Hi, we keep getting asked for a pump by labs that push liquids through columns, small reactors and rock cores. They want a bench syringe pump: one cylinder that fills, then empties without pulses at a set flow or pressure, with its own keypad and display. I'd like at least 90 mL a stroke, up to 40 mL/min, and steady down to 0.01 mL/min. It has to work at 689 bar, because that's what their valves and tubing are rated for (10,000 psi). If the electronics fail, it must still give way before 1,000 bar, and it should hold its position when the power goes off.

It will see water, ethanol and the usual solvents. Anything that leaks past the piston must come out where people can see it, not run into the drive. Some labs want dry nitrogen behind the piston, from a hose of 6 mm bore. The liquid side is 1/8 in tube with 5/16-24 nuts, one in and one out. Valves are theirs, but they'd like to mount them on the pump. Mains is 230 V through a C14 inlet. There's a 320 mm wide gap on a 750 mm deep bench, cables included, with 1,200 mm of clear height, also during service. Two people lift it, so 50 kg at most, and it mustn't tip at 10 degrees. The drive should last 15,000 full strokes at full pressure. Their technician changes seals with hand tools, and a dead keypad shouldn't mean opening the pump.

We'd build 400 a year, and parts plus labour should stay under €6,000. We're a small machining and sheet metal shop: no money for moulds or press tools, and two fitters do all the assembly.

## Design

**Bore against stroke**

Pressure and volume settle most of this pump. A slim cylinder keeps the thrust down but makes the pump tall, because each millimetre of stroke is needed twice: once in the cylinder and once in the drive below it. A 23 mm bore has 415.5 mm² of area, so 248 mm of stroke gives 103 mL, and 689 bar pushes back with 68.9 × 415.5 = 28.6 kN. An 18 mm bore would need 354 mm for 90 mL and make the pump about 1,240 mm tall, over the limit. A 30 mm bore would be short, but it asks 48.7 kN of the screw, bearing and frame. I take 23.

I could put the screw beside the cylinder to save height. With a 41 mm cylinder and a nut flange 40 mm across its flats the axes would lie at least 40.5 mm apart, and 28.6 kN on that arm bends the frame with 1.2 kN m. In line there is no such moment, and the height allows it: 1,030 mm overall.

**A closed loop for 28.6 kN**

The cylinder screws into a steel mounting block. Two C45 side plates tie this to a bearing block below, where a 51208 thrust bearing carries the screw. The thrust runs round this loop, and the sheet covers carry none of it. Four 10 mm dowels hold each block: 28,600 / 4 / 78.5 = 91 MPa in shear. The plates are 11.5 mm thick, which lets the M8 heads sink flush under the covers with 3 mm left beneath them.

The cylinder is 316LN stainless. Its barrel bears √3 × 68.9 × 41² / (41² − 23²) = 174 MPa. The weakest pressurised place is the 38 mm groove behind the head thread, with 188 MPa against a yield of 280.

**A screw that fits inside the piston's tube**

The push tube must follow the piston into the bore, so it is 22 mm outside, and its 17 mm bore passes a 16 × 5 ball screw. That small screw needs a long nut with ten circuits to reach 29 kN dynamic. Seal friction brings the load to an estimated 30.4 kN, so life is (29/30.4)³ = 0.87 million turns. At 49.6 turns a stroke that is 17,500 strokes. At the tube's threaded foot the same load on 112 mm² gives 271 MPa, too near 316LN's yield, so the tube is 17-4PH. A bronze stop ring with a 22.1 mm bore guides the tube under the cylinder and steadies the column against buckling.

Something must keep the nut from turning. Bought linear rails would do it, but the cost aim decides against them. A bronze carrier, 80.6 mm wide, slides between the side plates, which stand 81 mm apart and are there anyway.

**Slow, strong, and still when the power fails**

At 40 mL/min the screw turns at 19.3 rpm, and at full pressure it takes about 27 N m. A planetary gearbox would need a brake as well, since a ball screw runs backwards under load. A 60:1 worm does both jobs. Its lead angle is atan(1.5/17.5) = 4.9 degrees, so it holds while friction stays above about 0.08. It pays for that in efficiency: with a friction of 0.15 it starts at 34%, and the motor must give 27 / (60 × 0.34) = 1.3 N m. The 48 V brushed servo motor is rated at 1.8 N m, and its 250 W still give 1.6 N m at 1,500 rpm. At 40 mL/min it runs at 1,155 rpm, below its rated 1,500.

Laid crosswise, the drive would reach 337 mm from the tower's axis to the encoder's end, wider than the gap on the bench. So the motor lies front to back in the base, with the controller above it.

The last safeguard is a brass key between wheel and screw. Its two 3.2 mm necks should shear at 33 N m, which is 2.0 kN on each, or 250 MPa, and corresponds to about 827 bar. The screw can then spin back and let the pressure fall. Even at 1,000 bar the cylinder's groove would see 273 MPa, still under yield.

**Keeping solvent out of the gears**

The wetted parts are 316LN, PTFE, FFKM, a gold-plated gasket and the stainless transducer and ferrules. Below the piston, a rod seal in the mounting block closes off the drive. Leakage passes three flutes in the stop ring, gathers in a gutter above that seal and leaves through a drain tube and hose behind the base. A second 6 mm tube brings in the nitrogen.

For service, the technician undoes the two liquid tubes, unplugs the transducer, frees its cable, loosens one lock screw and unscrews the cylinder. The piston and push tube have 19 mm flats, and the seal retainer has a 1/4 in socket.

**What the shop makes**

At 400 a year without press tools, the cases are laser-cut and bent steel with clinch nuts. Most round parts are turned; the cylinder is also gun-drilled and honed, with a tapered lead-in for the seals. The blocks are milled and bored, and one side plate fits either side. The worm is cut, nitrided and ground. The wheel is throated so that it wraps the worm, and its teeth are milled: our machine can't feed a hob in radially, and one fed along the axis would cut straight gaps that don't fit round the worm. The gear walls, motor mount and base plate are aluminium, which saves about 5 kg against steel.

I buy the ball screw, bearings, motor, seals, transducer, power supply, switches, keypad and display. The display is made to order, as a stock 40 × 4 module is too large for its place on the panel.

The two fitters can work side by side. One builds the tower: bearings, screw, wheel and key, then carrier and tube, plates and mounting block, and last the worm, its walls and the motor. The other fits feet, base plate and nuts to the pan. The tower is lowered in, the electrics follow, then piston, cylinder, cap and transducer, and last come the covers and the nitrogen tube's cap. The controller is built aside, stands loose on rubber feet and plugs in.

**Check against the brief**

- Volume: met, 103 mL against 90.
- Flow: 40 mL/min met by calculation. For 0.01 mL/min the motor turns at 0.29 rpm, or 144 encoder lines a minute; steadiness is to be tested, and so is holding a set pressure by the transducer's signal.
- 689 bar: met by calculation, with 188 MPa against 280 in the cylinder. The bought piston seal is rated at 700 bar, so it is overloaded before the key breaks; one rated for the highest pressure that the limit allows must replace it.
- Giving way before 1,000 bar: 827 by calculation, to be tested on real bar. The key works at 83% of its breaking load at full pressure, so it must be renewed at service. That is the price of a close limit, and the reason for the disc under Life.
- Holding with power off: to be tested, since vibration or slippery oil could let the worm creep. The test must include a power cut while the piston backs down under pressure, as a turning worm's friction can lie below 0.08. If the piston moves on, the motor needs a brake that closes without power, with a hand release so that the piston can still be wound down.
- Leakage and nitrogen: nitrogen met, as the labs' hose of 6 mm bore fits the 6 mm tube, leakage in plain view missed. Leakage stays out of the drive, but the hose ends behind the base, so the user must lead it to a vessel in view, and its polyurethane swells in some solvents. The hose must be PTFE and run on along the base's side to a clear bottle at the front. Its route is still to be worked out: it has to fall all the way, or leakage stands unseen in its lowest part, and its bends must be wide enough for stiff PTFE. The bottle needs a stand. An open nitrogen tube would let leakage out behind the tower, so a PTFE cap closes it when it isn't used.
- Liquids: met by handbook, as the wetted stainless steels, gold, PTFE and FFKM resist water, ethanol and the usual solvents.
- Connections: met, with two 5/16-24 ports for 1/8 in tube, one in and one out, and a C14 inlet for 230 V. Each side plate offers two M5 holes through the front cover for valve brackets.
- Space: met, except for service with a seized drive: 275 mm wide over the screw heads, of 320, and about 575 deep with cables, of 750. With the piston run down, lifting the cylinder off it takes 1,141 mm of the 1,200 mm height; a piston stuck at the top would need 252 mm more. So that dead electronics don't leave it there, the motor has a second shaft end, which passes through its encoder and has a 4 mm hexagon socket behind a hole in the base's front. With the mains unplugged, a cordless screwdriver with a long bit winds the piston down: 252 × 12 = 3,024 turns at most, or ten minutes at 300 rpm. It must be set to 0.8 N m, to spare the shear key at the lower stop: with a friction of only 0.08 the worm passes on 50%, and 0.8 × 60 × 0.50 = 24 N m stays under the key's 33. If the key has already broken, it must be renewed first, as the screwdriver would turn the wheel but not the screw. If the drive itself has seized, the pump has to leave its place. May it be moved?
- Mass: met at an estimated 42 kg against 50, heavy for the bench but within two people's limit.
- Tipping: met by estimate. The feet stand 93 mm either side, so the centre of mass could be 93 / tan 10° = 527 mm up; I estimate 280. Backwards it needs 49 mm from the centre of mass to the rear feet; I estimate 80 or more, even with the controller off.
- Life: missed. The screw lasts 17,500 strokes by calculation, but the drive as a whole falls short, as the shear key has to be renewed on the way; wear of the worm wheel is to be tested. A rupture disc in the cap, piped to a vessel, must take over the pressure limit, so that a key with thicker necks can replace this one; it must still shear before a runaway motor, pressing the carrier against the mounting block, overloads the ball screw. The disc's burst pressure, under 1,000 bar, and its life at 689 are to be settled with its maker, and the new key's life and breaking load are to be tested.
- Piston and cap seals by hand tools, and controls exchanged by unplugging: met. The rod seal asks for more work, as the push tube has to come out first. Its 19 mm flats serve for that, but thread locker holds its foot: a grade that a spanner can free is still to be chosen and tried.
- Cost: not costed; suppliers' prices and the shop's hours must be added up against the €6,000 before release. The plate-guided carrier, shared side plates and bent cases serve it.

The model below doesn't have the disc, the stronger key, the higher-rated piston seal and the drain's PTFE hose and bottle yet. They must be in it before release.

design.py (build123d, millimetres) builds the pieces and their assembly, and ends with product, the parts list, where each made piece names the folder of its shop programs. Its other words: bodies: what moves as one, the first standing still; joins: how the copies of a body hold; joints: a tree, each at 0 in the pose drawn; holds_by: the pair that keeps a setting, or hand, or load; stops: copies that meet at the end of a range; couples: gears, screws, belts and cables; followers: pushed along until they touch; springs: their two ends; order: each copy with the way it comes from, and how far; show: about six seconds of the product at work; comes_out: pulls right out; yearly: how many are made in a year; spec: the ratings, loads, sizes and flows of such a product; harnesses: wires and cables with their ends, holds and runs, cut to length. Part 1 of 3:

FILE: design.py
"""High pressure syringe pump, 103 mL at 689 bar, with its controller."""
import math

from build123d import *


PITCH = {3: 0.5, 4: 0.7, 5: 0.8, 6: 1, 8: 1.25}  # ISO coarse threads
CLEAR = {3: 3.4, 4: 4.5, 5: 5.5, 6: 6.6, 8: 9}
CLINCH = {3: 4.2, 4: 5.4, 6: 8.7}  # holes for clinch standoffs and nuts
UP, DOWN = (Align.CENTER, Align.CENTER, Align.MIN), (Align.CENTER, Align.CENTER, Align.MAX)
BOTH = (1, -1)
PRESS = 0.01  # interference of the bearings' rings

# Base
WIDTH, DEPTH, HEIGHT = 270, 465, 1030
SHEET, PAN_T = 1.5, 2  # inside bend radii are one thickness
INNER = WIDTH / 2 - SHEET
FOOT_H, SKIRT_Z, BASE_TOP, RECESS = 20, 16, 135, 4
FLOOR, REAR = FOOT_H + PAN_T, DEPTH - RECESS
BASE_FLANGE, CTL_FLANGE, FLANGE_END = 40, 22, 10  # side flanges of both pans
FEET = [(s * 93, y) for y in (42, 405) for s in BOTH]
CASE_SCREWS = [(24, 33), (441, 33)]
POWER_AT, ROCKER_CUT = (-104, 98), (13, 19.4)
INLET_AT, INLET_CUT = (-112, 62), (27.5, 32)  # IEC 60320 C14; its drawer takes a 5 x 20 fuse, T 4 A
INLET_PINS = {"L": (-7, 3), "N": (7, 3), "PE": (0, 7)}
DSUB = {9: (17, 25, 31), 25: (39, 47, 53)}  # IEC 60807 D-sub: shell, screw centres, flange
DSUB_REAR = {9: (19.3, 10.7), 25: (41.3, 10.7)}  # its rear shell, which passes the panel
BASE_SOCKETS = [(25, 80, 70), (9, 80, 105)]  # pins, x, z: controller and transducer
VENT, VENT_PITCH = (40, 4), 10  # slots in floor and rear panel
SUPPLY_AT, SUPPLY_HOLES, TERMINAL_PITCH = (66, 195), (50, 150), 9.5
EARTH_AT, BOND_AT, TOP_BOND_AT = (-119, 272), (112, 25), (100, 25)  # studs: mains earth, and both ends of the top's lead
BOARD_T, STANDOFF = 1.6, 8
BED, BED_Y = (256, 140, 10), 382  # the base plate leads the tower's load to the rear feet and the pan's flanges
BED_TOP, BED_SCREWS, FOOT_NUT_ROOM = FLOOR + BED[2], (226, 120), 13
AMP_AT, AMP_SIZE, AMP_HOLES, AMP_POST = (92.5, 377), (74, 120), (64, 110), 6  # beside the tower's drip line
TIES = [(-108, 225, 0), (-116, 120, 0), (-40, 32, 90), (-2, 100, 0), (-2, 170, 0), (-2, 240, 0)]  # x, y, turn

# Tower frame
AXIS_Y, TOWER_TOP = 376, 621
BLOCK_W, BLOCK_D, PLATE_T = 81, 100, 11.5
FRAME_Z, FRAME_TOP = 80, 619
BEARING_H, MOUNT_H = 40, 50
MOUNT_Z = FRAME_TOP - MOUNT_H
BOLT_Y, BOLT_DEPTH, BOLT_SINK = 21, 15, (14, 8.5)
BEARING_ROWS, MOUNT_ROWS = (11, 29), (15, 39)  # above each block's underside
FRAME_ROWS = [FRAME_Z + z for z in BEARING_ROWS] + [MOUNT_Z + z for z in MOUNT_ROWS]
DOWEL, DOWEL_L, DOWEL_SEAT = 10, 20, (9.98, 11)  # tight in the blocks, a sliding fit in the plates
THRUST_BORE, THRUST_D, THRUST_H, BALL = 40, 68, 19, 25.4 * 7 / 16  # 51208 bearing, 46.8 kN dynamic
RADIAL_SEAT, THRUST_SEAT, WEB_BORE = (42 - PRESS, 24), (THRUST_D + 1, 2), 30  # two 6004 bearings lie under it
LEDGE, LEDGE_BORE, GUTTER = 11, 22.5, (30, 5.2)  # what passes the piston gathers in the gutter, over the rod seal
ROD_GROOVE, ROD_GROOVE_Z, CORD = (25.4, 2.5), 2, 2  # squeezes its O-ring by 15%
MOUTH_D, NOSE_D, NOSE_SEAT, PILOT_PLAY = 37, 34, 4, 0.05  # two pilots keep the cylinder square against its lock screw
STOP_RING = (NOSE_D - PILOT_PLAY, 22.1, 3)  # its bore guides the push tube, which steadies the screw against buckling
FLUTE_D, FLUTES = 5, [(10 * math.cos(math.radians(a)), 10 * math.sin(math.radians(a))) for a in (90, 210, 330)]  # pass purge gas and leakage
LOCK_Z, LOCK_D, LOCK_PITCH, LOCK_L, LOCK_SINK = 611, 6.35, 1.27, 16, (7, 16)  # 1/4-20 UNC
PURGE_X, PURGE_Z, PURGE_D, PURGE_WALL, PURGE_L, PURGE_HOLE = 7, MOUNT_Z + 8, 6, 1, 30, 6.1  # purge gas in at the right, drain at the left
PURGE_WAY = (PURGE_D - 2 * PURGE_WALL, (BLOCK_D - LEDGE_BORE) / 2)
PURGE_CAP = (10, 12, 9)  # closes the purge tube when no gas is used: diameter, length, depth of its bore

# Tower covers
TOWER = BLOCK_W + 2 * PLATE_T + 2 * SHEET
COVER_Z, SEAM, CORNER_RELIEF, COVER_HOLE = BASE_TOP + 0.3, 4.6, 4, 7
TOE_IN = 0.3  # the covers clear the frame at their bends, and touch it at their edges
COVER_SCREWS, COVER_WASHER = (190, 550), (12, 4.3, 1.6)
BRACKET_Y, BRACKET_Z = 35, (577, 596)  # tapped holes for valve brackets

# Cylinder and cap
BORE, STROKE, OVERRUN = 23, 248, 2  # 103 mL between the sensors, which trip this far before the hard stops
TRAVEL = STROKE + 2 * OVERRUN
CYL_D, CYL_Z, CYL_L = 41, MOUNT_Z + LEDGE + STOP_RING[2], 363
CYL_THREAD, CYL_PITCH, CYL_NECK, FOOT_THREAD, HEAD_THREAD = 36, 1.5, 33.8, 23, 15
CYL_BODY, NOSE_L, PILOT_L = 36.5, 8, 5
MOUTH_DEPTH, CORE_DEPTH = FRAME_TOP - CYL_Z - FOOT_THREAD, FRAME_TOP - CYL_Z - NOSE_SEAT
THREAD_DEPTH = CORE_DEPTH - 2.5
HEAD_D, HEAD_RELIEF = 40, (38, 1.5)  # the cap's thread ends in a round groove: diameter, radius
LEAD_IN = (0.8, 3)  # the seals enter over 15 degrees
CAP_D, CAP_H, CAP_SEAT, CAP_FLATS, FLAT_H = 56, 47, 18, 44, 12
CAP_Z = CYL_Z + CYL_L - CAP_SEAT
CAP_TOP = CAP_Z + CAP_H
CAP_RELIEF, GLAND = (HEAD_D + 0.6, 3), (30, 24.8, 1.5)  # the groove squeezes its O-ring, of 90 Shore, by a quarter
PORT_Z, RISER_X, PASSAGE = 28, 8, 2.5
PORT_D, PORT_PITCH, PORT_THREAD = 7.94, 1.058, 7.8  # 5/16-24 UNF zero-volume port for 1/8 in tube
PORT_CORE, PORT_PILOT = (6.9, 9.5), (3.25, 15)
PORT_CONE, CONE_ANGLE, FERRULE_BACK = 5.1, 40, 7
GAUGE_THREAD, GAUGE_PITCH, GAUGE_DEPTH = 20, 1.5, 10
GAUGE_SHELF, GAUGE_NOSE, GAUGE_PASSAGE = 13.5, (11.2, 16.5), 3
GASKET, GAUGE_FLANGE, GAUGE_PIN_PITCH = (17, 11, 1), 4, 2.54
GAUGE_Z = CAP_TOP - GAUGE_SHELF + GASKET[2]
GLAND_NUT = [(9, 0), (10, 1), (10, 8.5), (8.9, 8.5), (8.9, 11.5), (13.5, 11.5), (13.5, 16.5), (12.5, 17.5)]
GLAND_NUT_BORE, GLAND_NUT_FLATS = 12, 24
HOUSING_D, HOUSING_H, HOUSING_NECK, HOUSING_R = 68.3, 40, 13, 2.5
HOUSING_BORE, HOUSING_FLOOR, HOUSING_HOLE, HOUSING_BOLT, HOUSING_TAP = 50, 4, 30, 20.5, 8
CABLE_Z, BUSH_D, CABLE_D = 994, 6.5, 4.4
HAT_D, HAT_H, HAT_R, HAT_SCREW_Z, HAT_ANGLES = 72, 31, 5, 1009, (270, 30, 150)

# Piston and push tube
CARRIER_H, CARRIER_W, CARRIER_D, CARRIER_R, LUG = 20, BLOCK_W - 0.4, 60, 7.5, (28, 40)
CROWN = (0.5, 8, 150)  # the carrier's flanks fall away toward their ends: depth, length, radius
NUT_Z = MOUNT_Z - TRAVEL - CARRIER_H
NUT_L, NUT_FLANGE, LEAD = 100, 10, 5
NUT_BOLTS = [(19 * math.cos(math.radians(a)), 19 * math.sin(math.radians(a))) for a in (0, 45, 135, 180, 225, 315)]
TUBE_D, TUBE_L, TUBE_BORE, TUBE_THREAD, FINE = 22, 358, (17, 262), 21, 1
STUD_D, STUD_L, STUD_NECK, STUD_TAP = 12, 14, (10.6, 2), 16
LIP_D, LIP_H, SPIGOT, SEAL_H, WIPER_SPIGOT, WIPER_H = 22.4, 16, 18, 4, 20, 3
SEAL_ROOM, WIPER_ROOM = SEAL_H + 0.2, WIPER_H + 0.2
WEAR_D, WEAR_H = 22.94, 8
PISTON_Z, PISTON_H = NUT_Z + TUBE_L, WIPER_ROOM + LIP_H + WEAR_H + SEAL_ROOM
SPANNER, PISTON_FLATS, TUBE_FLATS = 19, (6.5, 16.5), (TUBE_L - 18, TUBE_L - 8)  # a spanner holds each while the next is undone
TOMMY, TOMMY_Z = (3.3, 5), 8  # takes a 1/8 in rod, well below the retainer's wetted thread
RETAINER_H, SOCKET, SOCKET_DEPTH = 7, 6.35, 4.5  # 1/4 in hexagon key
FLAG_SCREWS, FLAG_TAP = [(-6, 10), (6, 10)], 7
FLAG = [(-11, 4), (18, 4), (18, -9), (34.5, -9), (34.5, 3), (26, 3), (26, 16), (-11, 16)]
SENSOR_Y, SENSOR_Z, SENSOR_EARS = 41, (NUT_Z + OVERRUN + FLAG[3][1], NUT_Z + OVERRUN + STROKE + FLAG[4][1]), 9.5
WIRE_Z, WIRE_HOLE = 127, 10

# Gearing
MODULE, TEETH, FACE, BACKLASH, ROOT_ROOM, PRESSURE_ANGLE = 1.5, 60, 14, 0.15, 0.4, 20
WORM_D = 17.5  # lead angle 4.9 degrees: once at rest, it holds the piston with the motor off
WORM_LEAD, WHEEL_D = math.pi * MODULE, MODULE * TEETH
RIM_R, THROAT_R = WHEEL_D / 2 + 1.5 * MODULE, WORM_D / 2 - MODULE
WORM_X, GEAR_Z = -(WHEEL_D + WORM_D) / 2, 64
SHAFT_D, HUB_D, HUB_L, KEY_D, KEY_Z = 17, 30, 14, 5, 50
WHEEL_FLOAT, SHIM, CIRCLIP_GROOVE = 0.2, (24, SHAFT_D, 1), (16.2, 1.1)  # with the key out, the wheel rests on a shim and a DIN 471 circlip
SHIM_Z = GEAR_Z - FACE / 2 - HUB_L - WHEEL_FLOAT - SHIM[2]
THRUST_Z = FRAME_Z + BEARING_H - THRUST_SEAT[1]
SCREW_JOURNAL, COLLAR_D, COLLAR_H = 20, 58, 14  # the 51208 takes a shaft abutment of 57 or more
COLLAR_BORE = SCREW_JOURNAL + 4 * PRESS
SCREW_THREAD, SCREW_SHOULDER = (NUT_Z - NUT_L + LEAD, NUT_Z + TRAVEL + LEAD), 26
KEY_NECK, KEY_HEAD, KEY_END, CLIP_GROOVE = (3.2, 1), (7.5, 2), 18, (4, 0.8)  # in half-hard bar the round necks shear at 120% of the rating: 33 N m, 827 bar
WORM_HALF, WORM_NECK, WORM_COLLAR, WORM_END = 15, (13.5, 28), (20, BLOCK_D / 2), 60
MOTOR_SHAFT, SHAFT_FLAT, WORM_TAIL = 10, 4.5, 77
COUPLING_D, COUPLING_L, COUPLING_HUB = 30, 35, 11
COUPLING_Z, GRUB_Z = COUPLING_HUB - WORM_TAIL - COUPLING_L / 2, (COUPLING_L - COUPLING_HUB) / 2
WALL_T, WALL_H, WALL_L, WALL_MIDDLE = 15, 90, 140, 30
WALL_FOOT = BED_TOP - GEAR_Z
FIXED_SEAT, FLOATING_SEAT, WALL_HOLE = (35 - PRESS, 10), (35.02, 11), 28  # 6003 bearings: the front one takes the thrust, the rear one is sprung
WALL_BOLTS, WALL_PINS, WALL_FEET, WALL_TAP, FOOT_TAP = [(-18, 112), (18, 112), (0, 89)], [(-32, 111), (32, 89)], (-85, 37), 12, 15
PIN, PIN_L, PIN_SEAT = 6, 24, (5.98, 10)  # dowels: tight in bearing block and motor mount, a sliding fit in the walls
MOTOR_MOUNT, MOUNT_BOLTS, MOUNT_SINK, MOUNT_PIN, GRUB_HOLE = (80, 80, 45), (46, 46), (10, 35), 30, 6
MOTOR_SPIGOT, MOTOR_FLANGE, MOTOR_BOLTS = 40, (82, 82, 8), (68, 68)
MOTOR_D, MOTOR_L, MOTOR_Y = 80, 205, AXIS_Y - BLOCK_D / 2 - WALL_T - MOTOR_MOUNT[2]
ENCODER_L, WIND_D, WIND_L, WIND_SOCKET, WIND_HOLE = 22, 8, 10, (4, 5), 10  # second shaft end: a bit through the base's front winds the piston down
GRUB_HOLES = [(0, -MOTOR_MOUNT[1] / 2, AXIS_Y - MOTOR_Y + COUPLING_Z + s * GRUB_Z) for s in BOTH]
FELT_D, FELT_T, FELT_BORE, FELT_X = 36, 10, 7.3, -27  # it oils the turns of the worm that mesh
AXLE_SEAT, AXLE_BODY, AXLE_PIN = (8, 12), (11, (BLOCK_D - FELT_T) / 2), (7, FELT_T + 3)

# Controller
CTL_FOOT, CTL_SKIRT, CTL_TOP, CTL_DEPTH, CTL_RECESS = 8, 140, 257, 255, 3
CTL_Z, CTL_REAR = BASE_TOP + CTL_FOOT, CTL_DEPTH - CTL_RECESS
KNEE_Z, KNEE_R, SLOPE, PANEL_L, HOOD_KNEE = 162, 12, 53, 116, 165
PANEL = Pos(0, CTL_RECESS, KNEE_Z) * Rot(SLOPE, 0, 0)  # the panel's face: x across, y up the slope
HOOD_SCREWS = [(21, 158), (234, 158)]
CTL_FEET = [(s * 105, y) for y in (40, 225) for s in BOTH]
CTL_SOCKETS = [(25, -90, 185), (9, -90, 220)]  # one pump socket of four, and RS-232
OVERLAY, OVERLAY_V, OVERLAY_T = (248, 98), 61, 0.25
FIELD, FIELD_V, STANDBY_U = (235, 42), 42, -107
WINDOW, WINDOW_AT, DISPLAY_HOLES = (141, 23), (33.5, 91.5), (158, 20)
KEYPAD_T, PANE, TAIL_AT, TAIL_SLOT = 0.75, (145, 27), (-74, 88), (22, 4)
CTL_BOARD, CTL_BOARD_AT = (212, 66), (13, 43.5)
BOARD_POSTS = [(u, v) for v in (16, 70) for u in (-85, -1, 112)]
DISPLAY_POSTS = [(WINDOW_AT[0] + s * DISPLAY_HOLES[0] / 2, WINDOW_AT[1] + t * DISPLAY_HOLES[1] / 2) for s in BOTH for t in BOTH]
KEY, KEY_H, KEY_SUNK, KEY_TRAVEL = (13, 10.5), 0.8, 0.2, 0.3
KEY_COLUMNS, KEY_ROW = (-72, -55, -38, -15, 8, 25, 48, 65, 82, 99), 13.5
KEY_MAP = ("MMMMFFMNNN", "FFFMFSNNNN", "FFFF  NNNN")
KEY_KINDS = {"M": ("Menu key", "#d9822b"), "F": ("Function key", "#2f3fb5"), "S": ("Stop key", "#c8202a"),
             "N": ("Number key", "#f2f2f2"), "A": ("Soft key", "#1c1c1c")}
SOFT_KEYS = [(WINDOW_AT[0] + 35 * (i - 1.5), 70.7) for i in range(4)]
KEY_PLACES = {kind: [(u, FIELD_V + (1 - i) * KEY_ROW) for i, row in enumerate(KEY_MAP) for u, k in zip(KEY_COLUMNS, row) if k == kind]
              for kind in "MFSN"} | {"A": SOFT_KEYS}
KEYS = {f"{KEY_KINDS[kind][0]}-{i}": at for kind, places in KEY_PLACES.items() for i, at in enumerate(places, 1)}

# Rocker switches: a sprung plunger in the rocker's stem crosses the fulcrum of the contact blade and tips it
ROCKER_PIVOT, ROCKER_TILT, ROCKER_R, ROCKER_SKIRT = 1, 10, 8.3, 2
ROCKER_THROW, ROCKER_WELL, STOP_RIB = 2 * ROCKER_TILT, (16.9, 11.3, 11), 2
STOP_RIB_Z = ROCKER_PIVOT - ROCKER_R * math.sin(math.asin(ROCKER_SKIRT / ROCKER_R) + math.radians(ROCKER_TILT))
SWITCH_TAB, SWITCH_TAB_X = (0.8, 4.8), (0, 7)  # IEC 61210 push-on tabs: the first ends in the fulcrum, the second in the fixed contact
BLADE_T, BLADE_ARM, BLADE_TAIL, BLADE_TILT = 0.5, 6, 3.5, 10
FULCRUM_Z = BLADE_ARM * math.sin(math.radians(BLADE_TILT)) - ROCKER_WELL[2]  # switched off, the arm lies on the well's floor
FULCRUM_EAR, FULCRUM_EARS, BLADE_NOTCH = (0.8, 0.8, 2.2), [(0, s * 2) for s in BOTH], 1.1  # ears in its notches keep the blade in place
CONTACT_ARM, CONTACT_R, CONTACT_HOOK = 5, 0.8, 3.6
STEM_D, STEM_BORE, STEM_L = 4.2, 3.1, 8.5
PLUNGER_D, PLUNGER_L, PLUNGER_BODY, PLUNGER_R, PLUNGER_LIFT = 3, 5.5, 4, 1, 1
BLADE_DEPTH = (ROCKER_PIVOT - FULCRUM_Z) * math.cos(math.radians(BLADE_TILT)) - BLADE_T  # from the pivot, square to the blade's face
PLUNGER_REACH = PLUNGER_R + (BLADE_DEPTH - PLUNGER_R) / math.cos(math.radians(ROCKER_TILT + BLADE_TILT))
SPRING_WIRE, SPRING_D, SPRING_FREE, SPRING_L = 0.35, 2.8, 8.4, PLUNGER_REACH - PLUNGER_L

# Nets of each connector, from pin 1 on
LINK = "+5V GND PWM DOWN UP CURRENT ENC_A ENC_B FULL EMPTY PRESSURE GND"
ENCODER, LIMITS, BRIDGE = "+5V GND ENC_A ENC_B", "+5V GND FULL +5V GND EMPTY", "+5V GND SIG_P SIG_N"
LCD, SERIAL = "+5V GND CONTRAST RS E1 E2 D4 D5 D6 D7", "RS_TX RS_RX GND"
MATRIX = "ROW0 ROW1 ROW2 ROW3 COL0 COL1 COL2 COL3 COL4 COL5 COL6 COL7"
SERIAL_PINS, BRIDGE_PINS = (2, 3, 5), (1, 6, 8, 9)  # on their D-subs: TIA-574 for a straight cable, and pins that neither end of it drives


# Features that many pieces share

def outline(points, plane=Plane.XZ):
    """A closed sketch; a third number rounds that corner."""
    with BuildSketch() as sketch:
        Polygon(*[p[:2] for p in points], align=None)
        for x, y, radius in [p for p in points if len(p) == 3]:
            fillet(sketch.vertices().sort_by_distance((x, y, 0))[0], radius)
    return plane * sketch.sketch


def solid_section(profile, bore=0):
    """The half section inside a turned outline of (radius, z)."""
    return outline([(bore / 2, profile[0][1]), *profile, (bore / 2, profile[-1][1])])


def folded(points, t, plane):
    """The section of a bent sheet, from the corners of its outer face taken anticlockwise; a third number is an inside radius."""
    corners, radii = [Vector(*p[:2]) for p in points], [(*p, t)[2] for p in points[1:-1]]
    normals = [(b - a).normalized().rotate(Axis.Z, 90) for a, b in zip(corners, corners[1:])]
    inner = [p + (m + n) * t / (1 + m.dot(n)) for p, m, n in zip(corners, [normals[0], *normals], [*normals, normals[-1]])]
    outside, inside = [[(side[0].X, side[0].Y), *[(p.X, p.Y, r + more) for p, r in zip(side[1:], radii)], (side[-1].X, side[-1].Y)]
                       for side, more in ((corners, t), (inner, 0))]
    return outline(outside + inside[::-1], plane)


def facing(at, way):
    return Location(Plane(origin=at, z_dir=way))


def holes(places, d, depth=None):
    with Locations(*places):
        Hole(d / 2, depth)


def tapped(places, d, depth, pitch=None):
    """Blind tapped holes, drilled three pitches deeper than the thread."""
    pitch = pitch or PITCH[d]
    holes(places, d, depth)
    holes(places, d - pitch, depth + 3 * pitch)


def reamed(places, d, depth):
    holes(places, d, depth)
    holes(places, round(d - 0.2, 1), depth + 1)


def corners_of(size, at=(0, 0)):
    return [(at[0] + s * size[0] / 2, at[1] + t * size[1] / 2) for s in BOTH for t in BOTH]


def make_ring(outside, inside, height):
    with BuildPart() as ring:
        Cylinder(outside / 2, height, align=UP)
        Hole(inside / 2)
    return ring.part


def hexagon(flats, z=0):
    with BuildSketch(Plane.XY.offset(z)) as sketch:
        RegularPolygon(flats / 2, 6, major_radius=False)
    return sketch.sketch


def spanner_flats(low, high):
    with Locations((SPANNER, 0, low), (-SPANNER, 0, low)):
        Box(SPANNER, SPANNER, high - low, align=UP, mode=Mode.SUBTRACT)


def side_flanges(t, height, front, rear, screws):
    """Turns up both sides of a pan between relief slots, with holes for clinch nuts."""
    middle, length = (front + rear) / 2, rear - front - 2 * FLANGE_END
    with Locations((INNER, middle), (-INNER, middle)):
        Box(5 * t, length + 2 * t, t, align=UP, mode=Mode.SUBTRACT)
    section = folded([(-INNER, height), (-INNER, 0), (INNER, 0), (INNER, height)], t, Plane.XZ.offset(-middle))
    extrude(section, length / 2, both=True)
    holes([facing((0, y, z), (1, 0, 0)) for y, z in screws], CLINCH[4])


def dsub_shell(width, height):
    lean = height * math.tan(math.radians(10))
    return outline([(lean - width / 2, -height / 2, 2), (width / 2 - lean, -height / 2, 2), (width / 2, height / 2, 2), (-width / 2, height / 2, 2)], Plane.XY)


def socket_cutouts(sockets, y, floor):
    with BuildSketch(Plane.XZ.offset(-y)) as sketch:
        for pins, x, z in sockets:
            with Locations((x, z - floor)):
                add(dsub_shell(DSUB_REAR[pins][0] + 2, DSUB_REAR[pins][1] + 0.9))
                SlotCenterToCenter(DSUB[pins][1], CLEAR[3])
    return sketch.sketch


def hood_section(height):
    return folded([(WIDTH / 2, 0), (WIDTH / 2, height), (-WIDTH / 2, height), (-WIDTH / 2, 0)], SHEET, Plane.XZ)


# Cases

FLOOR_SCREWS = [(x, AXIS_Y + s * (BLOCK_D + WALL_T) / 2) for s in BOTH for x in WALL_FEET]
PLATE_SCREWS, AMP_POSTS = corners_of(BED_SCREWS, (0, BED_Y)), corners_of(AMP_HOLES, AMP_AT)


def make_base_pan():
    wall, top = BASE_TOP - SHEET - 0.3 - FOOT_H, BASE_TOP - FOOT_H
    with BuildPart() as pan:
        extrude(folded([(RECESS, wall), (RECESS, 0), (REAR, 0), (REAR, wall)], PAN_T, Plane.YZ), INNER - PAN_T - 0.3, both=True)
        side_flanges(PAN_T, BASE_FLANGE, RECESS, REAR, [(y, z - FOOT_H) for y, z in CASE_SCREWS])
        with Locations((0, REAR, top)):  # a tongue shuts the case top's notch behind the tower
            Box(TOWER + 2 * PAN_T, 2 * PAN_T, 5 * PAN_T, mode=Mode.SUBTRACT)
        extrude(folded([(REAR, top - 10), (REAR, top), (AXIS_Y + TOWER / 2 + 0.5, top)], PAN_T, Plane.YZ), TOWER / 2, both=True)
        with BuildSketch(Plane.XZ.offset(-RECESS)):
            with Locations((WORM_X, GEAR_Z - FOOT_H)):
                Circle(WIND_HOLE / 2)
            with Locations((POWER_AT[0], POWER_AT[1] - FOOT_H)):
                Rectangle(*ROCKER_CUT)
        extrude(amount=-PAN_T, mode=Mode.SUBTRACT)
        with BuildSketch(Plane.XZ.offset(-REAR)):
            with Locations((INLET_AT[0], INLET_AT[1] - FOOT_H)):
                RectangleRounded(*INLET_CUT, 1)
            with Locations((-25, 75)), GridLocations(VENT_PITCH, 0, 10, 1):
                SlotOverall(*VENT, rotation=90)
        extrude(amount=PAN_T, mode=Mode.SUBTRACT)
        extrude(socket_cutouts(BASE_SOCKETS, REAR, FOOT_H), PAN_T, mode=Mode.SUBTRACT)
        with BuildSketch():
            with Locations((WORM_X, MOTOR_Y - MOTOR_L / 2)), GridLocations(0, VENT_PITCH, 1, 10):
                SlotOverall(*VENT)
        extrude(amount=PAN_T, mode=Mode.SUBTRACT)
        holes(FEET, CLINCH[6], PAN_T)
        holes(FLOOR_SCREWS + PLATE_SCREWS, CLEAR[6], PAN_T)
        holes(corners_of(SUPPLY_HOLES, SUPPLY_AT), CLEAR[4], PAN_T)
        holes([EARTH_AT, BOND_AT], 4, PAN_T)
    return pan.part


def make_base_plate():
    with BuildPart() as plate:
        with Locations((0, BED_Y)):
            Box(*BED, align=DOWN)
        for places, d in ((FLOOR_SCREWS, CLEAR[6]), (FEET[2:], FOOT_NUT_ROOM), (PLATE_SCREWS, 6), (AMP_POSTS, 3)):
            holes(places, d)
    return plate.part


def make_case_top():
    with BuildPart() as top:
        extrude(hood_section(BASE_TOP - SKIRT_Z), DEPTH, dir=(0, 1, 0))
        with BuildSketch():  # open to the rear, so that the top slides off forward
            with Locations((0, AXIS_Y - TOWER / 2 - 0.5)):
                RectangleRounded(TOWER + 2, DEPTH, 2, align=(Align.CENTER, Align.MIN))
        extrude(amount=BASE_TOP, mode=Mode.SUBTRACT)
        holes([facing((0, y, z - SKIRT_Z), (1, 0, 0)) for y, z in CASE_SCREWS], CLEAR[4] + 0.3)
        holes([TOP_BOND_AT], 4)
    return top.part


def tower_cover(openings):
    """A channel with its top folded over round the cylinder; the tower's axis is z."""
    half, edge, height = TOWER / 2, -SEAM / 2, TOWER_TOP - COVER_Z
    with BuildPart() as cover:
        extrude(folded([(-half, edge), (-half - TOE_IN, -half), (half + TOE_IN, -half), (half, edge)], SHEET, Plane.XY),
                height - SHEET - 0.3, dir=(0, 0, 1))
        with Locations((0, -half, height)):
            Box(2 * TOWER, 2 * CORNER_RELIEF, 2 * CORNER_RELIEF, mode=Mode.SUBTRACT)
        extrude(folded([(edge, height), (-half, height), (-half, height - CORNER_RELIEF)], SHEET, Plane.YZ), half, both=True)
        with Locations((half, -half, height), (-half, -half, height)):
            Box(2 * CORNER_RELIEF, 2 * CORNER_RELIEF, 2 * CORNER_RELIEF, mode=Mode.SUBTRACT)
        Hole(CYL_D / 2 + 1)
        holes([facing((x, -half, z - COVER_Z), (0, -1, 0)) for x, z in openings], COVER_HOLE, SHEET)
    return cover.part


def make_front_cover():
    with BuildPart() as cover:
        add(tower_cover([(0, LOCK_Z)]))
        holes([facing((s * (TOWER / 2 + 1), -BRACKET_Y, z - COVER_Z), (s * (TOWER - SEAM) / 2, TOE_IN, 0)) for z in BRACKET_Z for s in BOTH],
              COVER_HOLE, 3 * SHEET)
    return cover.part


def make_rear_cover():
    return tower_cover([(s * PURGE_X, PURGE_Z) for s in BOTH])


def make_controller_pan():
    knee, face = KNEE_Z - CTL_Z, Plane(Pos(0, 0, -CTL_Z) * PANEL)
    brow = face.from_local_coords((0, PANEL_L, 0))
    section = [(brow.Y, brow.Z), (CTL_RECESS, knee, KNEE_R), (CTL_RECESS, 0), (CTL_REAR, 0), (CTL_REAR, CTL_TOP - SHEET - 0.3 - CTL_Z)]
    with BuildPart() as pan:
        extrude(folded(section, SHEET, Plane.YZ), INNER - SHEET - 0.3, both=True)
        side_flanges(SHEET, CTL_FLANGE, CTL_RECESS, CTL_REAR, [(y, z - CTL_Z) for y, z in HOOD_SCREWS])
        with BuildSketch(face):
            with Locations(WINDOW_AT):
                RectangleRounded(*WINDOW, 2)
            with Locations((STANDBY_U, FIELD_V)):
                Rectangle(*ROCKER_CUT)
            with Locations(TAIL_AT):
                SlotOverall(*TAIL_SLOT)
            with Locations(*BOARD_POSTS, *DISPLAY_POSTS):
                Circle(CLINCH[3] / 2)
        extrude(amount=-SHEET, mode=Mode.SUBTRACT)
        extrude(socket_cutouts(CTL_SOCKETS, CTL_REAR, CTL_Z), SHEET, mode=Mode.SUBTRACT)
    return pan.part


def make_controller_hood():
    height, knee = CTL_TOP - CTL_SKIRT, HOOD_KNEE - CTL_SKIRT
    eave = height - 2 * SHEET
    brow = (eave - knee) / math.tan(math.radians(SLOPE))
    with BuildPart() as hood:
        extrude(hood_section(height), CTL_DEPTH, dir=(0, 1, 0))
        extrude(outline([(0, knee), (brow, eave), (brow, height), (0, height)], Plane.YZ), WIDTH, both=True, mode=Mode.SUBTRACT)
        holes([facing((0, y, z - CTL_SKIRT), (1, 0, 0)) for y, z in HOOD_SCREWS], CLEAR[4] + 0.3)
    return hood.part


# Keypad and boards

def key_outlines(places, play):
    with BuildSketch() as sketch:
        with Locations(*places):
            RectangleRounded(KEY[0] + 2 * play, KEY[1] + 2 * play, 1.5 + play)
    return sketch.sketch


def make_overlay():
    """Laps over keypad and display window, and seals the seam between them."""
    with BuildPart() as overlay:
        with BuildSketch():
            with Locations((0, OVERLAY_V)):
                RectangleRounded(*OVERLAY, 5)
            with Locations((0, FIELD_V)):
                RectangleRounded(*FIELD, 4, mode=Mode.SUBTRACT)
            with Locations(WINDOW_AT):
                RectangleRounded(*WINDOW, 2, mode=Mode.SUBTRACT)
            add(key_outlines(SOFT_KEYS, 0.5), mode=Mode.SUBTRACT)
        extrude(amount=OVERLAY_T)
    return overlay.part


def make_display_window():
    with BuildPart() as pane:
        with BuildSketch():
            RectangleRounded(*PANE, 2)
        extrude(amount=KEYPAD_T)
    return pane.part


def board(size, posts):
    with BuildPart() as card:
        Box(*size, BOARD_T, align=UP)
        holes(posts, 3.2)
    return card.part


def behind_panel(u, v):
    """A place on the panel, as it lies on the controller board, whose parts face inward."""
    return CTL_BOARD_AT[0] - u, v - CTL_BOARD_AT[1]


def make_controller_board():
    return board(CTL_BOARD, [behind_panel(*p) for p in BOARD_POSTS])


def make_amplifier_board():
    return board(AMP_SIZE, corners_of(AMP_HOLES))


# Frame

def plate_holes():
    """Hole centres of a side plate: x runs up from its foot. Either plate fits either side."""
    places = {"bolts": [(z, s * BOLT_Y) for z in FRAME_ROWS for s in BOTH],
              "dowels": [(z, 0) for z in FRAME_ROWS],
              "covers": [(z, 0) for z in COVER_SCREWS],
              "brackets": [(z, s * BRACKET_Y) for z in BRACKET_Z for s in BOTH],
              "sensors": [(z + s * SENSOR_EARS, -SENSOR_Y) for z in SENSOR_Z for s in BOTH],
              "wires": [(WIRE_Z, -SENSOR_Y)]}
    return {name: [(z - FRAME_Z, y, PLATE_T) for z, y in some] for name, some in places.items()}


def make_side_plate():
    at = plate_holes()
    with BuildPart() as plate:
        Box(FRAME_TOP - FRAME_Z, BLOCK_D, PLATE_T, align=(Align.MIN, Align.CENTER, Align.MIN))
        with Locations(*at["bolts"]):
            CounterBoreHole(CLEAR[8] / 2, BOLT_SINK[0] / 2, BOLT_SINK[1])
        for name, d in (("dowels", DOWEL), ("covers", 4), ("brackets", 5), ("sensors", 3), ("wires", WIRE_HOLE)):
            holes(at[name], d)
    return plate.part


def frame_block(height, rows):
    with BuildPart() as block:
        Box(BLOCK_W, BLOCK_D, height, align=UP)
        for s in BOTH:
            tapped([facing((s * BLOCK_W / 2, t * BOLT_Y, z), (s, 0, 0)) for z in rows for t in BOTH], 8, BOLT_DEPTH)
            reamed([facing((s * BLOCK_W / 2, 0, z), (s, 0, 0)) for z in rows], *DOWEL_SEAT)
    return block.part


def make_bearing_block():
    with BuildPart() as block:
        add(frame_block(BEARING_H, BEARING_ROWS))
        Hole(WEB_BORE / 2)
        holes([(0, 0, 0)], *RADIAL_SEAT)
        holes([(0, 0, BEARING_H)], *THRUST_SEAT)
        tapped([facing((x, s * BLOCK_D / 2, z - FRAME_Z), (0, s, 0)) for x, z in WALL_BOLTS for s in BOTH], 6, WALL_TAP)
        reamed([facing((x, s * BLOCK_D / 2, z - FRAME_Z), (0, s, 0)) for x, z in WALL_PINS for s in BOTH], *PIN_SEAT)
    return block.part


def make_mounting_block():
    top, lock = [(0, 0, MOUNT_H)], [facing((0, -BLOCK_D / 2, LOCK_Z - MOUNT_Z), (0, -1, 0))]
    tubes = [facing((s * PURGE_X, BLOCK_D / 2, PURGE_Z - MOUNT_Z), (0, 1, 0)) for s in BOTH]
    with BuildPart() as block:
        add(frame_block(MOUNT_H, MOUNT_ROWS))
        Hole(LEDGE_BORE / 2)
        with Locations((0, 0, ROD_GROOVE_Z)):
            Cylinder(ROD_GROOVE[0] / 2, ROD_GROOVE[1], align=UP, mode=Mode.SUBTRACT)
        holes(top, GUTTER[0], MOUNT_H - LEDGE + GUTTER[1])
        holes(top, NOSE_D, MOUNT_H - LEDGE)
        holes(top, CYL_THREAD - CYL_PITCH, CORE_DEPTH)
        holes(top, CYL_THREAD, THREAD_DEPTH)
        holes(top, MOUTH_D, MOUTH_DEPTH)
        holes(lock, LOCK_D, BLOCK_D / 2)
        holes(lock, *LOCK_SINK)
        holes(tubes, PURGE_HOLE, PURGE_L / 2)
        holes(tubes, *PURGE_WAY)
    return block.part


def make_stop_ring():
    with BuildPart() as ring:
        add(make_ring(*STOP_RING))
        holes(FLUTES, FLUTE_D)
    return ring.part


def make_purge_tube():
    return make_ring(PURGE_D, PURGE_D - 2 * PURGE_WALL, PURGE_L)


def make_purge_cap():
    with BuildPart() as cap:
        Cylinder(PURGE_CAP[0] / 2, PURGE_CAP[1], align=UP)
        holes([(0, 0, 0)], PURGE_D - 4 * PRESS, PURGE_CAP[2])
    return cap.part


# Fluid end

NOSE_R, PILOT_R, PILOT_Z = (NOSE_D - PILOT_PLAY) / 2, (MOUTH_D - PILOT_PLAY) / 2, CYL_BODY - PILOT_L
RELIEF_Z = CYL_L - HEAD_THREAD - HEAD_RELIEF[1]
CYLINDER = [(NOSE_R - 0.5, 0), (NOSE_R, 0.5), (NOSE_R, NOSE_L), (CYL_THREAD / 2, NOSE_L + 1), (CYL_THREAD / 2, FOOT_THREAD),
            (CYL_NECK / 2, FOOT_THREAD), (CYL_NECK / 2, PILOT_Z), (CYL_THREAD / 2, PILOT_Z), (PILOT_R, PILOT_Z + 0.5), (PILOT_R, CYL_BODY),
            (CYL_D / 2, CYL_BODY), (CYL_D / 2, RELIEF_Z), (HEAD_D / 2, RELIEF_Z), (HEAD_D / 2, CYL_L - 1), (HEAD_D / 2 - 1, CYL_L)]
STUD = [(STUD_D / 2 - 0.7, -STUD_L), (STUD_D / 2, 0.7 - STUD_L), (STUD_D / 2, -STUD_NECK[1]), (STUD_NECK[0] / 2, -STUD_NECK[1]), (STUD_NECK[0] / 2, 0)]
SPIGOT_R, WIPER_R = SPIGOT / 2 - 0.02, WIPER_SPIGOT / 2 - 0.02
PISTON = [*STUD, (WIPER_R - 0.2, 0), (WIPER_R, 0.5), (WIPER_R, WIPER_ROOM), (LIP_D / 2, WIPER_ROOM), (LIP_D / 2, WIPER_ROOM + LIP_H),
          (SPIGOT_R, WIPER_ROOM + LIP_H), (SPIGOT_R, PISTON_H - 0.5), (SPIGOT_R - 0.2, PISTON_H)]
RETAINER = [*STUD, (LIP_D / 2, 0), (LIP_D / 2, RETAINER_H - 0.5), (LIP_D / 2 - 0.5, RETAINER_H)]
HOUSING = [(CAP_D / 2, 0), (CAP_D / 2, HOUSING_NECK), (HOUSING_D / 2, HOUSING_NECK, HOUSING_R), (HOUSING_D / 2, HOUSING_H)]
CONE_SLOPE = math.tan(math.radians(CONE_ANGLE / 2))


def make_cylinder():
    with BuildPart() as cylinder:
        revolve(outline([*CYLINDER, (BORE / 2, CYL_L), (BORE / 2, LEAD_IN[1]), (BORE / 2 + LEAD_IN[0], 0)]))
        with Locations((0, 0, RELIEF_Z)):
            Torus(HEAD_RELIEF[0] / 2 + HEAD_RELIEF[1], HEAD_RELIEF[1], mode=Mode.SUBTRACT)
    return cylinder.part


def make_cap():
    top, ports = [(0, 0, CAP_H)], [facing((s * CAP_D / 2, 0, PORT_Z), (s, 0, 0)) for s in BOTH]
    with BuildPart() as cap:
        Cylinder(CAP_D / 2, CAP_H, align=UP, rotation=(0, 0, 90))
        chamfer(cap.edges().filter_by(GeomType.CIRCLE), 0.5)
        with Locations(*[(0, s * (CAP_FLATS + CAP_D) / 2) for s in BOTH]):
            Box(CAP_D, CAP_D, FLAT_H, align=UP, mode=Mode.SUBTRACT)
        Hole(HEAD_D / 2, CAP_SEAT)
        with Locations((0, 0, CAP_SEAT)):
            Cylinder(CAP_RELIEF[0] / 2, CAP_RELIEF[1], align=DOWN, mode=Mode.SUBTRACT)
        with BuildSketch(Plane.XY.offset(CAP_SEAT)):
            Circle(GLAND[0] / 2)
            Circle(GLAND[1] / 2, mode=Mode.SUBTRACT)
        extrude(amount=GLAND[2], mode=Mode.SUBTRACT)
        holes(top, GAUGE_THREAD, GAUGE_DEPTH)
        holes(top, GAUGE_THREAD - GAUGE_PITCH, GAUGE_SHELF)
        holes(top, *GAUGE_NOSE)
        holes(top, GAUGE_PASSAGE)
        tapped([(s * HOUSING_BOLT, 0, CAP_H) for s in BOTH], 4, HOUSING_TAP)
        for d, depth in ((PORT_D, PORT_THREAD), PORT_CORE, PORT_PILOT, (PASSAGE, CAP_D / 2 - RISER_X)):
            holes(ports, d, depth)
        with Locations(*ports), Locations((0, 0, -PORT_CORE[1])):
            Cone(0, PORT_CONE / 2, PORT_CONE / 2 / CONE_SLOPE, align=DOWN, mode=Mode.SUBTRACT)
        holes([(s * RISER_X, 0, 0) for s in BOTH], GAUGE_PASSAGE, PORT_Z + 1.5)
    return cap.part


def make_transducer_gasket():
    return make_ring(*GASKET)


def make_transducer_nut():
    with BuildPart() as nut:
        revolve(solid_section(GLAND_NUT, GLAND_NUT_BORE))
        extrude(hexagon(GLAND_NUT_FLATS), GLAND_NUT[-1][1], mode=Mode.INTERSECT)
    return nut.part


def round_the_hat(radius, z):
    return [Rot(0, 0, a) * facing((radius, 0, z), (1, 0, 0)) for a in HAT_ANGLES]


def make_transducer_housing():
    with BuildPart() as housing:
        revolve(solid_section(HOUSING, HOUSING_HOLE))
        holes([(0, 0, HOUSING_H)], HOUSING_BORE, HOUSING_H - HOUSING_FLOOR)
        holes([(s * HOUSING_BOLT, 0) for s in BOTH], CLEAR[4])
        holes(round_the_hat(HOUSING_D / 2, HAT_SCREW_Z - CAP_TOP), 3, HOUSING_D / 4)
        holes([facing((0, HOUSING_D / 2, CABLE_Z - CAP_TOP), (0, 1, 0))], BUSH_D, HOUSING_D / 4)
    return housing.part


def make_transducer_cover():
    r = HAT_D / 2
    with BuildPart() as cover:
        revolve(outline([(r - SHEET, 0), (r, 0), (r, HAT_H, HAT_R), (0, HAT_H), (0, HAT_H - SHEET), (r - SHEET, HAT_H - SHEET, HAT_R - SHEET)]))
        holes(round_the_hat(r, HAT_SCREW_Z - HEIGHT + HAT_H), CLEAR[3], 2 * SHEET)
    return cover.part


def make_piston():
    with BuildPart() as piston:
        revolve(solid_section(PISTON))
        tapped([(0, 0, PISTON_H)], STUD_D, STUD_TAP, FINE)
        spanner_flats(*PISTON_FLATS)
        with Locations(facing((0, TOMMY[1] - LIP_D / 2, TOMMY_Z), (0, -1, 0))):
            Cylinder(TOMMY[0] / 2, TOMMY[1], align=UP, mode=Mode.SUBTRACT)
            Cone(0, TOMMY[0] / 2, 0.3 * TOMMY[0], align=DOWN, mode=Mode.SUBTRACT)
    return piston.part


def make_retainer():
    with BuildPart() as retainer:
        revolve(solid_section(RETAINER))
        extrude(hexagon(SOCKET, RETAINER_H), -SOCKET_DEPTH, mode=Mode.SUBTRACT)
        holes([(0, 0, RETAINER_H)], SOCKET - 0.05, SOCKET_DEPTH + 0.5)
    return retainer.part


def make_wear_ring():
    return make_ring(WEAR_D, SPIGOT, WEAR_H)


def make_push_tube():
    with BuildPart() as tube:
        Cylinder(TUBE_D / 2, TUBE_L, align=UP)
        chamfer(tube.edges().filter_by(GeomType.CIRCLE), 0.6)
        holes([(0, 0, 0)], *TUBE_BORE)
        tapped([(0, 0, TUBE_L)], STUD_D, STUD_TAP, FINE)
        spanner_flats(*TUBE_FLATS)
    return tube.part


def carrier_outline():
    w, d, lug = CARRIER_W / 2, CARRIER_D / 2, LUG[0] / 2
    fall, run, radius = CROWN
    half = [(w - fall, -d, 2), (w, run - d, radius), (w, d - run, radius), (w - fall, d, 2), (lug, d, CARRIER_R), (lug, LUG[1], 2)]
    return outline(half + [(-x, y, r) for x, y, r in reversed(half)], Plane.XY)


def make_carrier():
    """Slides between the side plates, which keep the ball nut from turning."""
    with BuildPart() as carrier:
        extrude(carrier_outline(), CARRIER_H)
        Hole(TUBE_D / 2)
        holes(NUT_BOLTS, 5)
        tapped([facing((x, LUG[1], z), (0, 1, 0)) for x, z in FLAG_SCREWS], 3, FLAG_TAP)
    return carrier.part


def make_flag():
    with BuildPart() as flag:
        extrude(outline([(*p, 1) for p in FLAG], Plane.XY), SHEET)
        holes(FLAG_SCREWS, CLEAR[3])
    return flag.part


# Drive

WHEEL = [(HUB_D / 2 - 0.5, -FACE / 2 - HUB_L), (HUB_D / 2, 0.5 - FACE / 2 - HUB_L), (HUB_D / 2, -FACE / 2),
         (RIM_R, -FACE / 2), (RIM_R, FACE / 2)]
COLLAR = [(THRUST_BORE / 2 - 0.5, -6), (THRUST_BORE / 2, -5), (THRUST_BORE / 2, 0), (COLLAR_D / 2, 0), (COLLAR_D / 2, COLLAR_H)]
JOURNAL, TAIL_R = (SHAFT_D + PRESS) / 2, MOTOR_SHAFT / 2 - 0.01
WORM_SIDE = [(WORM_D / 2 + MODULE, WORM_HALF), (WORM_NECK[0] / 2, WORM_HALF), (WORM_NECK[0] / 2, WORM_NECK[1]), (WORM_COLLAR[0] / 2, WORM_NECK[1]),
             (WORM_COLLAR[0] / 2, WORM_COLLAR[1]), (JOURNAL, WORM_COLLAR[1]), (JOURNAL, WORM_END - 0.5), (JOURNAL - 0.5, WORM_END)]
WORM = [(TAIL_R - 0.5, -WORM_TAIL), (TAIL_R, 0.5 - WORM_TAIL), (TAIL_R, -WORM_END), *[(r, -z) for r, z in reversed(WORM_SIDE)], *WORM_SIDE]
WORM_ROOT = WORM_D / 2 - 1.25 * MODULE


def groove(radius, size, z):
    return [(radius, z), (size[0] / 2, z), (size[0] / 2, z + size[1]), (radius, z + size[1])]


KEY_R, KEY_SPAN = KEY_D / 2 - 0.05, math.sqrt(SHAFT_D ** 2 - KEY_D ** 2)  # the necks lie where the key's flanks leave the shaft
SHEAR_KEY = [(KEY_HEAD[0] / 2, -HUB_D / 2 - KEY_HEAD[1]), (KEY_HEAD[0] / 2, -HUB_D / 2), (KEY_R, -HUB_D / 2),
             *groove(KEY_R, CLIP_GROOVE, HUB_D / 2 + 0.1), (KEY_R, KEY_END - 0.4), (KEY_R - 0.4, KEY_END)]
AXLE = [(AXLE_SEAT[0] / 2 - 0.4, -AXLE_SEAT[1]), (AXLE_SEAT[0] / 2 + 0.02, 1 - AXLE_SEAT[1]), (AXLE_SEAT[0] / 2 + 0.02, 0), (AXLE_BODY[0] / 2, 0),
        (AXLE_BODY[0] / 2, AXLE_BODY[1]), (AXLE_PIN[0] / 2, AXLE_BODY[1]), *groove(AXLE_PIN[0] / 2, CLIP_GROOVE, AXLE_BODY[1] + FELT_T + 0.3),
        (AXLE_PIN[0] / 2, AXLE_BODY[1] + AXLE_PIN[1])]


def worm_gap(radius):
    """Width of the worm's groove at a radius."""
    return WORM_LEAD / 2 + 2 * (radius - WORM_D / 2) * math.tan(math.radians(PRESSURE_ANGLE))


def shaft_flat():
    """What is cut away for a coupling's set screw, at a shaft's end on z = 0."""
    with BuildPart() as flat:
        with Locations((0, -SHAFT_FLAT - 1)):
            Box(MOTOR_SHAFT, 2, 2 * COUPLING_HUB)
    return flat.part


def make_worm():
    over, turns = WORM_D / 2 + MODULE + 0.2, 4
    section = outline([(r, s * worm_gap(r) / 2) for r, s in ((WORM_ROOT, -1), (over, -1), (over, 1), (WORM_ROOT, 1))])
    turn = sweep(section, Helix(WORM_LEAD, WORM_LEAD, WORM_D / 2), is_frenet=True)
    with BuildPart() as worm:
        revolve(Rot(0, 0, 90) * solid_section(WORM))
        for k in range(-turns, turns):
            add(Pos(0, 0, k * WORM_LEAD) * turn, mode=Mode.SUBTRACT)
        add(Pos(0, 0, -WORM_TAIL) * shaft_flat(), mode=Mode.SUBTRACT)
    return worm.part


def wheel_gap(z):
    """The tooth gap that the worm's thread rolls out at the height z, with a round root."""
    r, rise, slope = WORM_D / 2, WORM_LEAD / math.tau, math.tan(math.radians(PRESSURE_ANGLE))
    crest, root = [math.sqrt((r + MODULE + more) ** 2 - z ** 2) - r for more in (0, ROOT_ROOM)]  # depths inside the pitch line

    def contact(depth, side):
        radius = math.hypot(r + depth, z)
        flank = side * (WORM_LEAD - worm_gap(radius) + BACKLASH) / 2 - rise * math.asin(z / radius)
        along = depth * radius / (side * slope * (r + depth) - rise * z / radius)  # there its normal meets the pitch point
        return Vector(depth - WHEEL_D / 2, along).rotate(Axis.Z, math.degrees(2 * (along - flank) / WHEEL_D))

    left, right = [Edge.make_spline([contact(crest - (crest + 1.5 * MODULE) * k / 4, side) for k in range(5)]) for side in BOTH]
    bottom = (left @ 0 + right @ 0).normalized() * (WHEEL_D / 2 - root)
    round_root = Edge.make_spline([left @ 0, bottom, right @ 0], [-(left % 0), right % 0])
    return Pos(0, 0, z) * Wire([left, Edge.make_line(left @ 1, right @ 1), right, round_root])


def make_worm_wheel():
    """Throated, so that its teeth wrap the worm and bear along lines."""
    gap = Solid.make_loft([wheel_gap(k * (FACE + 1) / 6) for k in range(-3, 4)])
    with BuildPart() as wheel:
        revolve(solid_section(WHEEL, SHAFT_D))
        Torus(-WORM_X, THROAT_R, mode=Mode.SUBTRACT)
        holes([facing((0, 0, KEY_Z - GEAR_Z), (1, 0, 0))], KEY_D)
        with PolarLocations(0, TEETH, 180 / TEETH):
            add(gap, mode=Mode.SUBTRACT)
    return wheel.part


def make_thrust_collar():
    with BuildPart() as collar:
        revolve(solid_section(COLLAR, COLLAR_BORE))
    return collar.part


def make_shear_key():
    neck, width = KEY_NECK
    with BuildPart() as key:
        revolve(solid_section(SHEAR_KEY))
        with BuildSketch(Plane.XZ), Locations(*[(neck / 2 + width, s * KEY_SPAN / 2) for s in BOTH]):
            SlotOverall(2 * width, width)
        revolve(mode=Mode.SUBTRACT)
    return key.part


def on_wall(places, hand):
    return [(hand * (x - WORM_X), z - GEAR_Z, 0) for x, z in places]


def wall_feet(hand):
    return [(hand * (x - WORM_X), WALL_FOOT, -WALL_T / 2) for x in WALL_FEET]

def gear_wall(hand, seat):
    """Carries the tower on the base plate and one end of the worm, whose axis is z; the inner face is z = 0."""
    with BuildPart() as wall:
        with Locations((hand * WALL_MIDDLE, WALL_FOOT + WALL_H / 2)):
            Box(WALL_L, WALL_H, WALL_T, align=DOWN)
        Hole(WALL_HOLE / 2)
        holes([(0, 0, 0)], *seat)
        holes(on_wall(WALL_BOLTS, hand), CLEAR[6])
        holes(on_wall(WALL_PINS, hand), PIN)
        tapped([facing(p, (0, -1, 0)) for p in wall_feet(hand)], 6, FOOT_TAP)
    return wall.part


def make_motor_wall():
    with BuildPart() as wall:
        add(gear_wall(-1, FIXED_SEAT))
        holes(corners_of(MOUNT_BOLTS), 5)
        holes([(s * MOUNT_PIN, 0) for s in BOTH], PIN)
    return wall.part


def make_motor_mount():
    """Centres the motor, whose flange lies on z = 0, and shuts in the coupling."""
    with BuildPart() as mount:
        Box(*MOTOR_MOUNT, align=UP)
        Hole(MOTOR_SPIGOT / 2)
        holes(corners_of(MOUNT_BOLTS), CLEAR[5])
        holes(corners_of(MOUNT_BOLTS), *MOUNT_SINK)
        tapped(corners_of(MOTOR_BOLTS), 5, FOOT_TAP)
        reamed([(s * MOUNT_PIN, 0, MOTOR_MOUNT[2]) for s in BOTH], *PIN_SEAT)
        holes([facing(p, (0, -1, 0)) for p in GRUB_HOLES], GRUB_HOLE, MOTOR_MOUNT[1] / 2)
    return mount.part


def make_rear_wall():
    with BuildPart() as wall:
        add(gear_wall(1, FLOATING_SEAT))
        holes([(FELT_X, 0)], AXLE_SEAT[0])
    return wall.part


def make_felt_axle():
    with BuildPart() as axle:
        revolve(solid_section(AXLE))
    return axle.part


def make_felt_wheel():
    return make_ring(FELT_D, FELT_BORE, FELT_T)


# Bought units

def make_ball_screw():
    """Ground to order from bar, with a run-out, a shoulder that is also the nut's stop, journal, M20 x 1 thread and wheel seat. z = 0 at the key."""
    seat, r, step = SHAFT_D / 2 - 0.015, SCREW_JOURNAL / 2, GEAR_Z + FACE / 2 + WHEEL_FLOAT
    shoulder, stop = THRUST_Z + THRUST_H + COLLAR_H, NUT_Z - NUT_L
    steps = [(seat, SHIM_Z - 4), *groove(seat, CIRCLIP_GROOVE, SHIM_Z - 1), (seat, step), (r, step), (r, FRAME_Z + 2), (r + PRESS / 2, FRAME_Z + 2),
             (r + PRESS / 2, shoulder), (SCREW_SHOULDER / 2, shoulder), (SCREW_SHOULDER / 2, stop), (6.4, stop), (6.4, stop + 3),
             (8, SCREW_THREAD[0]), (8, SCREW_THREAD[1]), (7, SCREW_THREAD[1] + 1)]
    with BuildPart() as screw:
        revolve(solid_section([(r, z - KEY_Z) for r, z in steps]))
        holes([facing((0, 0, 0), (1, 0, 0))], KEY_D)
    return screw.part


def make_ball_nut():
    with BuildPart() as nut:  # DIN 69051 flange
        Cylinder(24, NUT_FLANGE, align=DOWN)
        Box(48, 40, NUT_FLANGE, align=DOWN, mode=Mode.INTERSECT)
        holes(NUT_BOLTS, CLEAR[5])
        Cylinder(14, NUT_L, align=DOWN)
        Hole(8)
    return nut.part


def make_thrust_washer(outside, bore):
    with BuildPart() as washer:
        add(make_ring(outside, bore, (THRUST_H - 0.55 * BALL) / 2))
        fillet(washer.edges().filter_by(GeomType.CIRCLE).group_by(Axis.Z)[0], 1)
        with Locations((0, 0, THRUST_H / 2 + 0.02 * BALL - 0.02)):
            Torus((THRUST_BORE + THRUST_D) / 4, 0.52 * BALL, mode=Mode.SUBTRACT)
    return washer.part


def make_thrust_balls():
    track = (THRUST_BORE + THRUST_D) / 4
    with BuildPart() as cage:
        Cylinder(track + 0.58 * BALL, 0.35 * BALL)
        Hole(track - 0.58 * BALL)
        with PolarLocations(track, 13):
            Sphere(BALL / 2)
    return Pos(0, 0, THRUST_H / 2) * cage.part


def make_lip_seal(spigot, height):
    """A U-cup with its lips free, 14% over its room; the spring in its groove is left out"""
    middle, half = (BORE + spigot) / 4, (BORE - spigot) / 4
    side = [(half - 0.02, 0), (half - 0.02, 0.4 * height), (1.14 * half, 0.75 * height), (1.14 * half, height), (0.6 * half, height), (0.6 * half, 0.35 * height)]
    with BuildPart() as seal:
        revolve(outline([(middle + s * r, z) for s in BOTH for r, z in side[::s]]))
    return seal.part


def make_lock_nut():
    with BuildPart() as nut:  # sizes of DIN 981 KM4
        revolve(solid_section([(16, 0), (16, 4.3), (13, 6)], 20))
        with PolarLocations(16, 4):
            Box(4, 4, 6, align=UP, mode=Mode.SUBTRACT)
    return nut.part
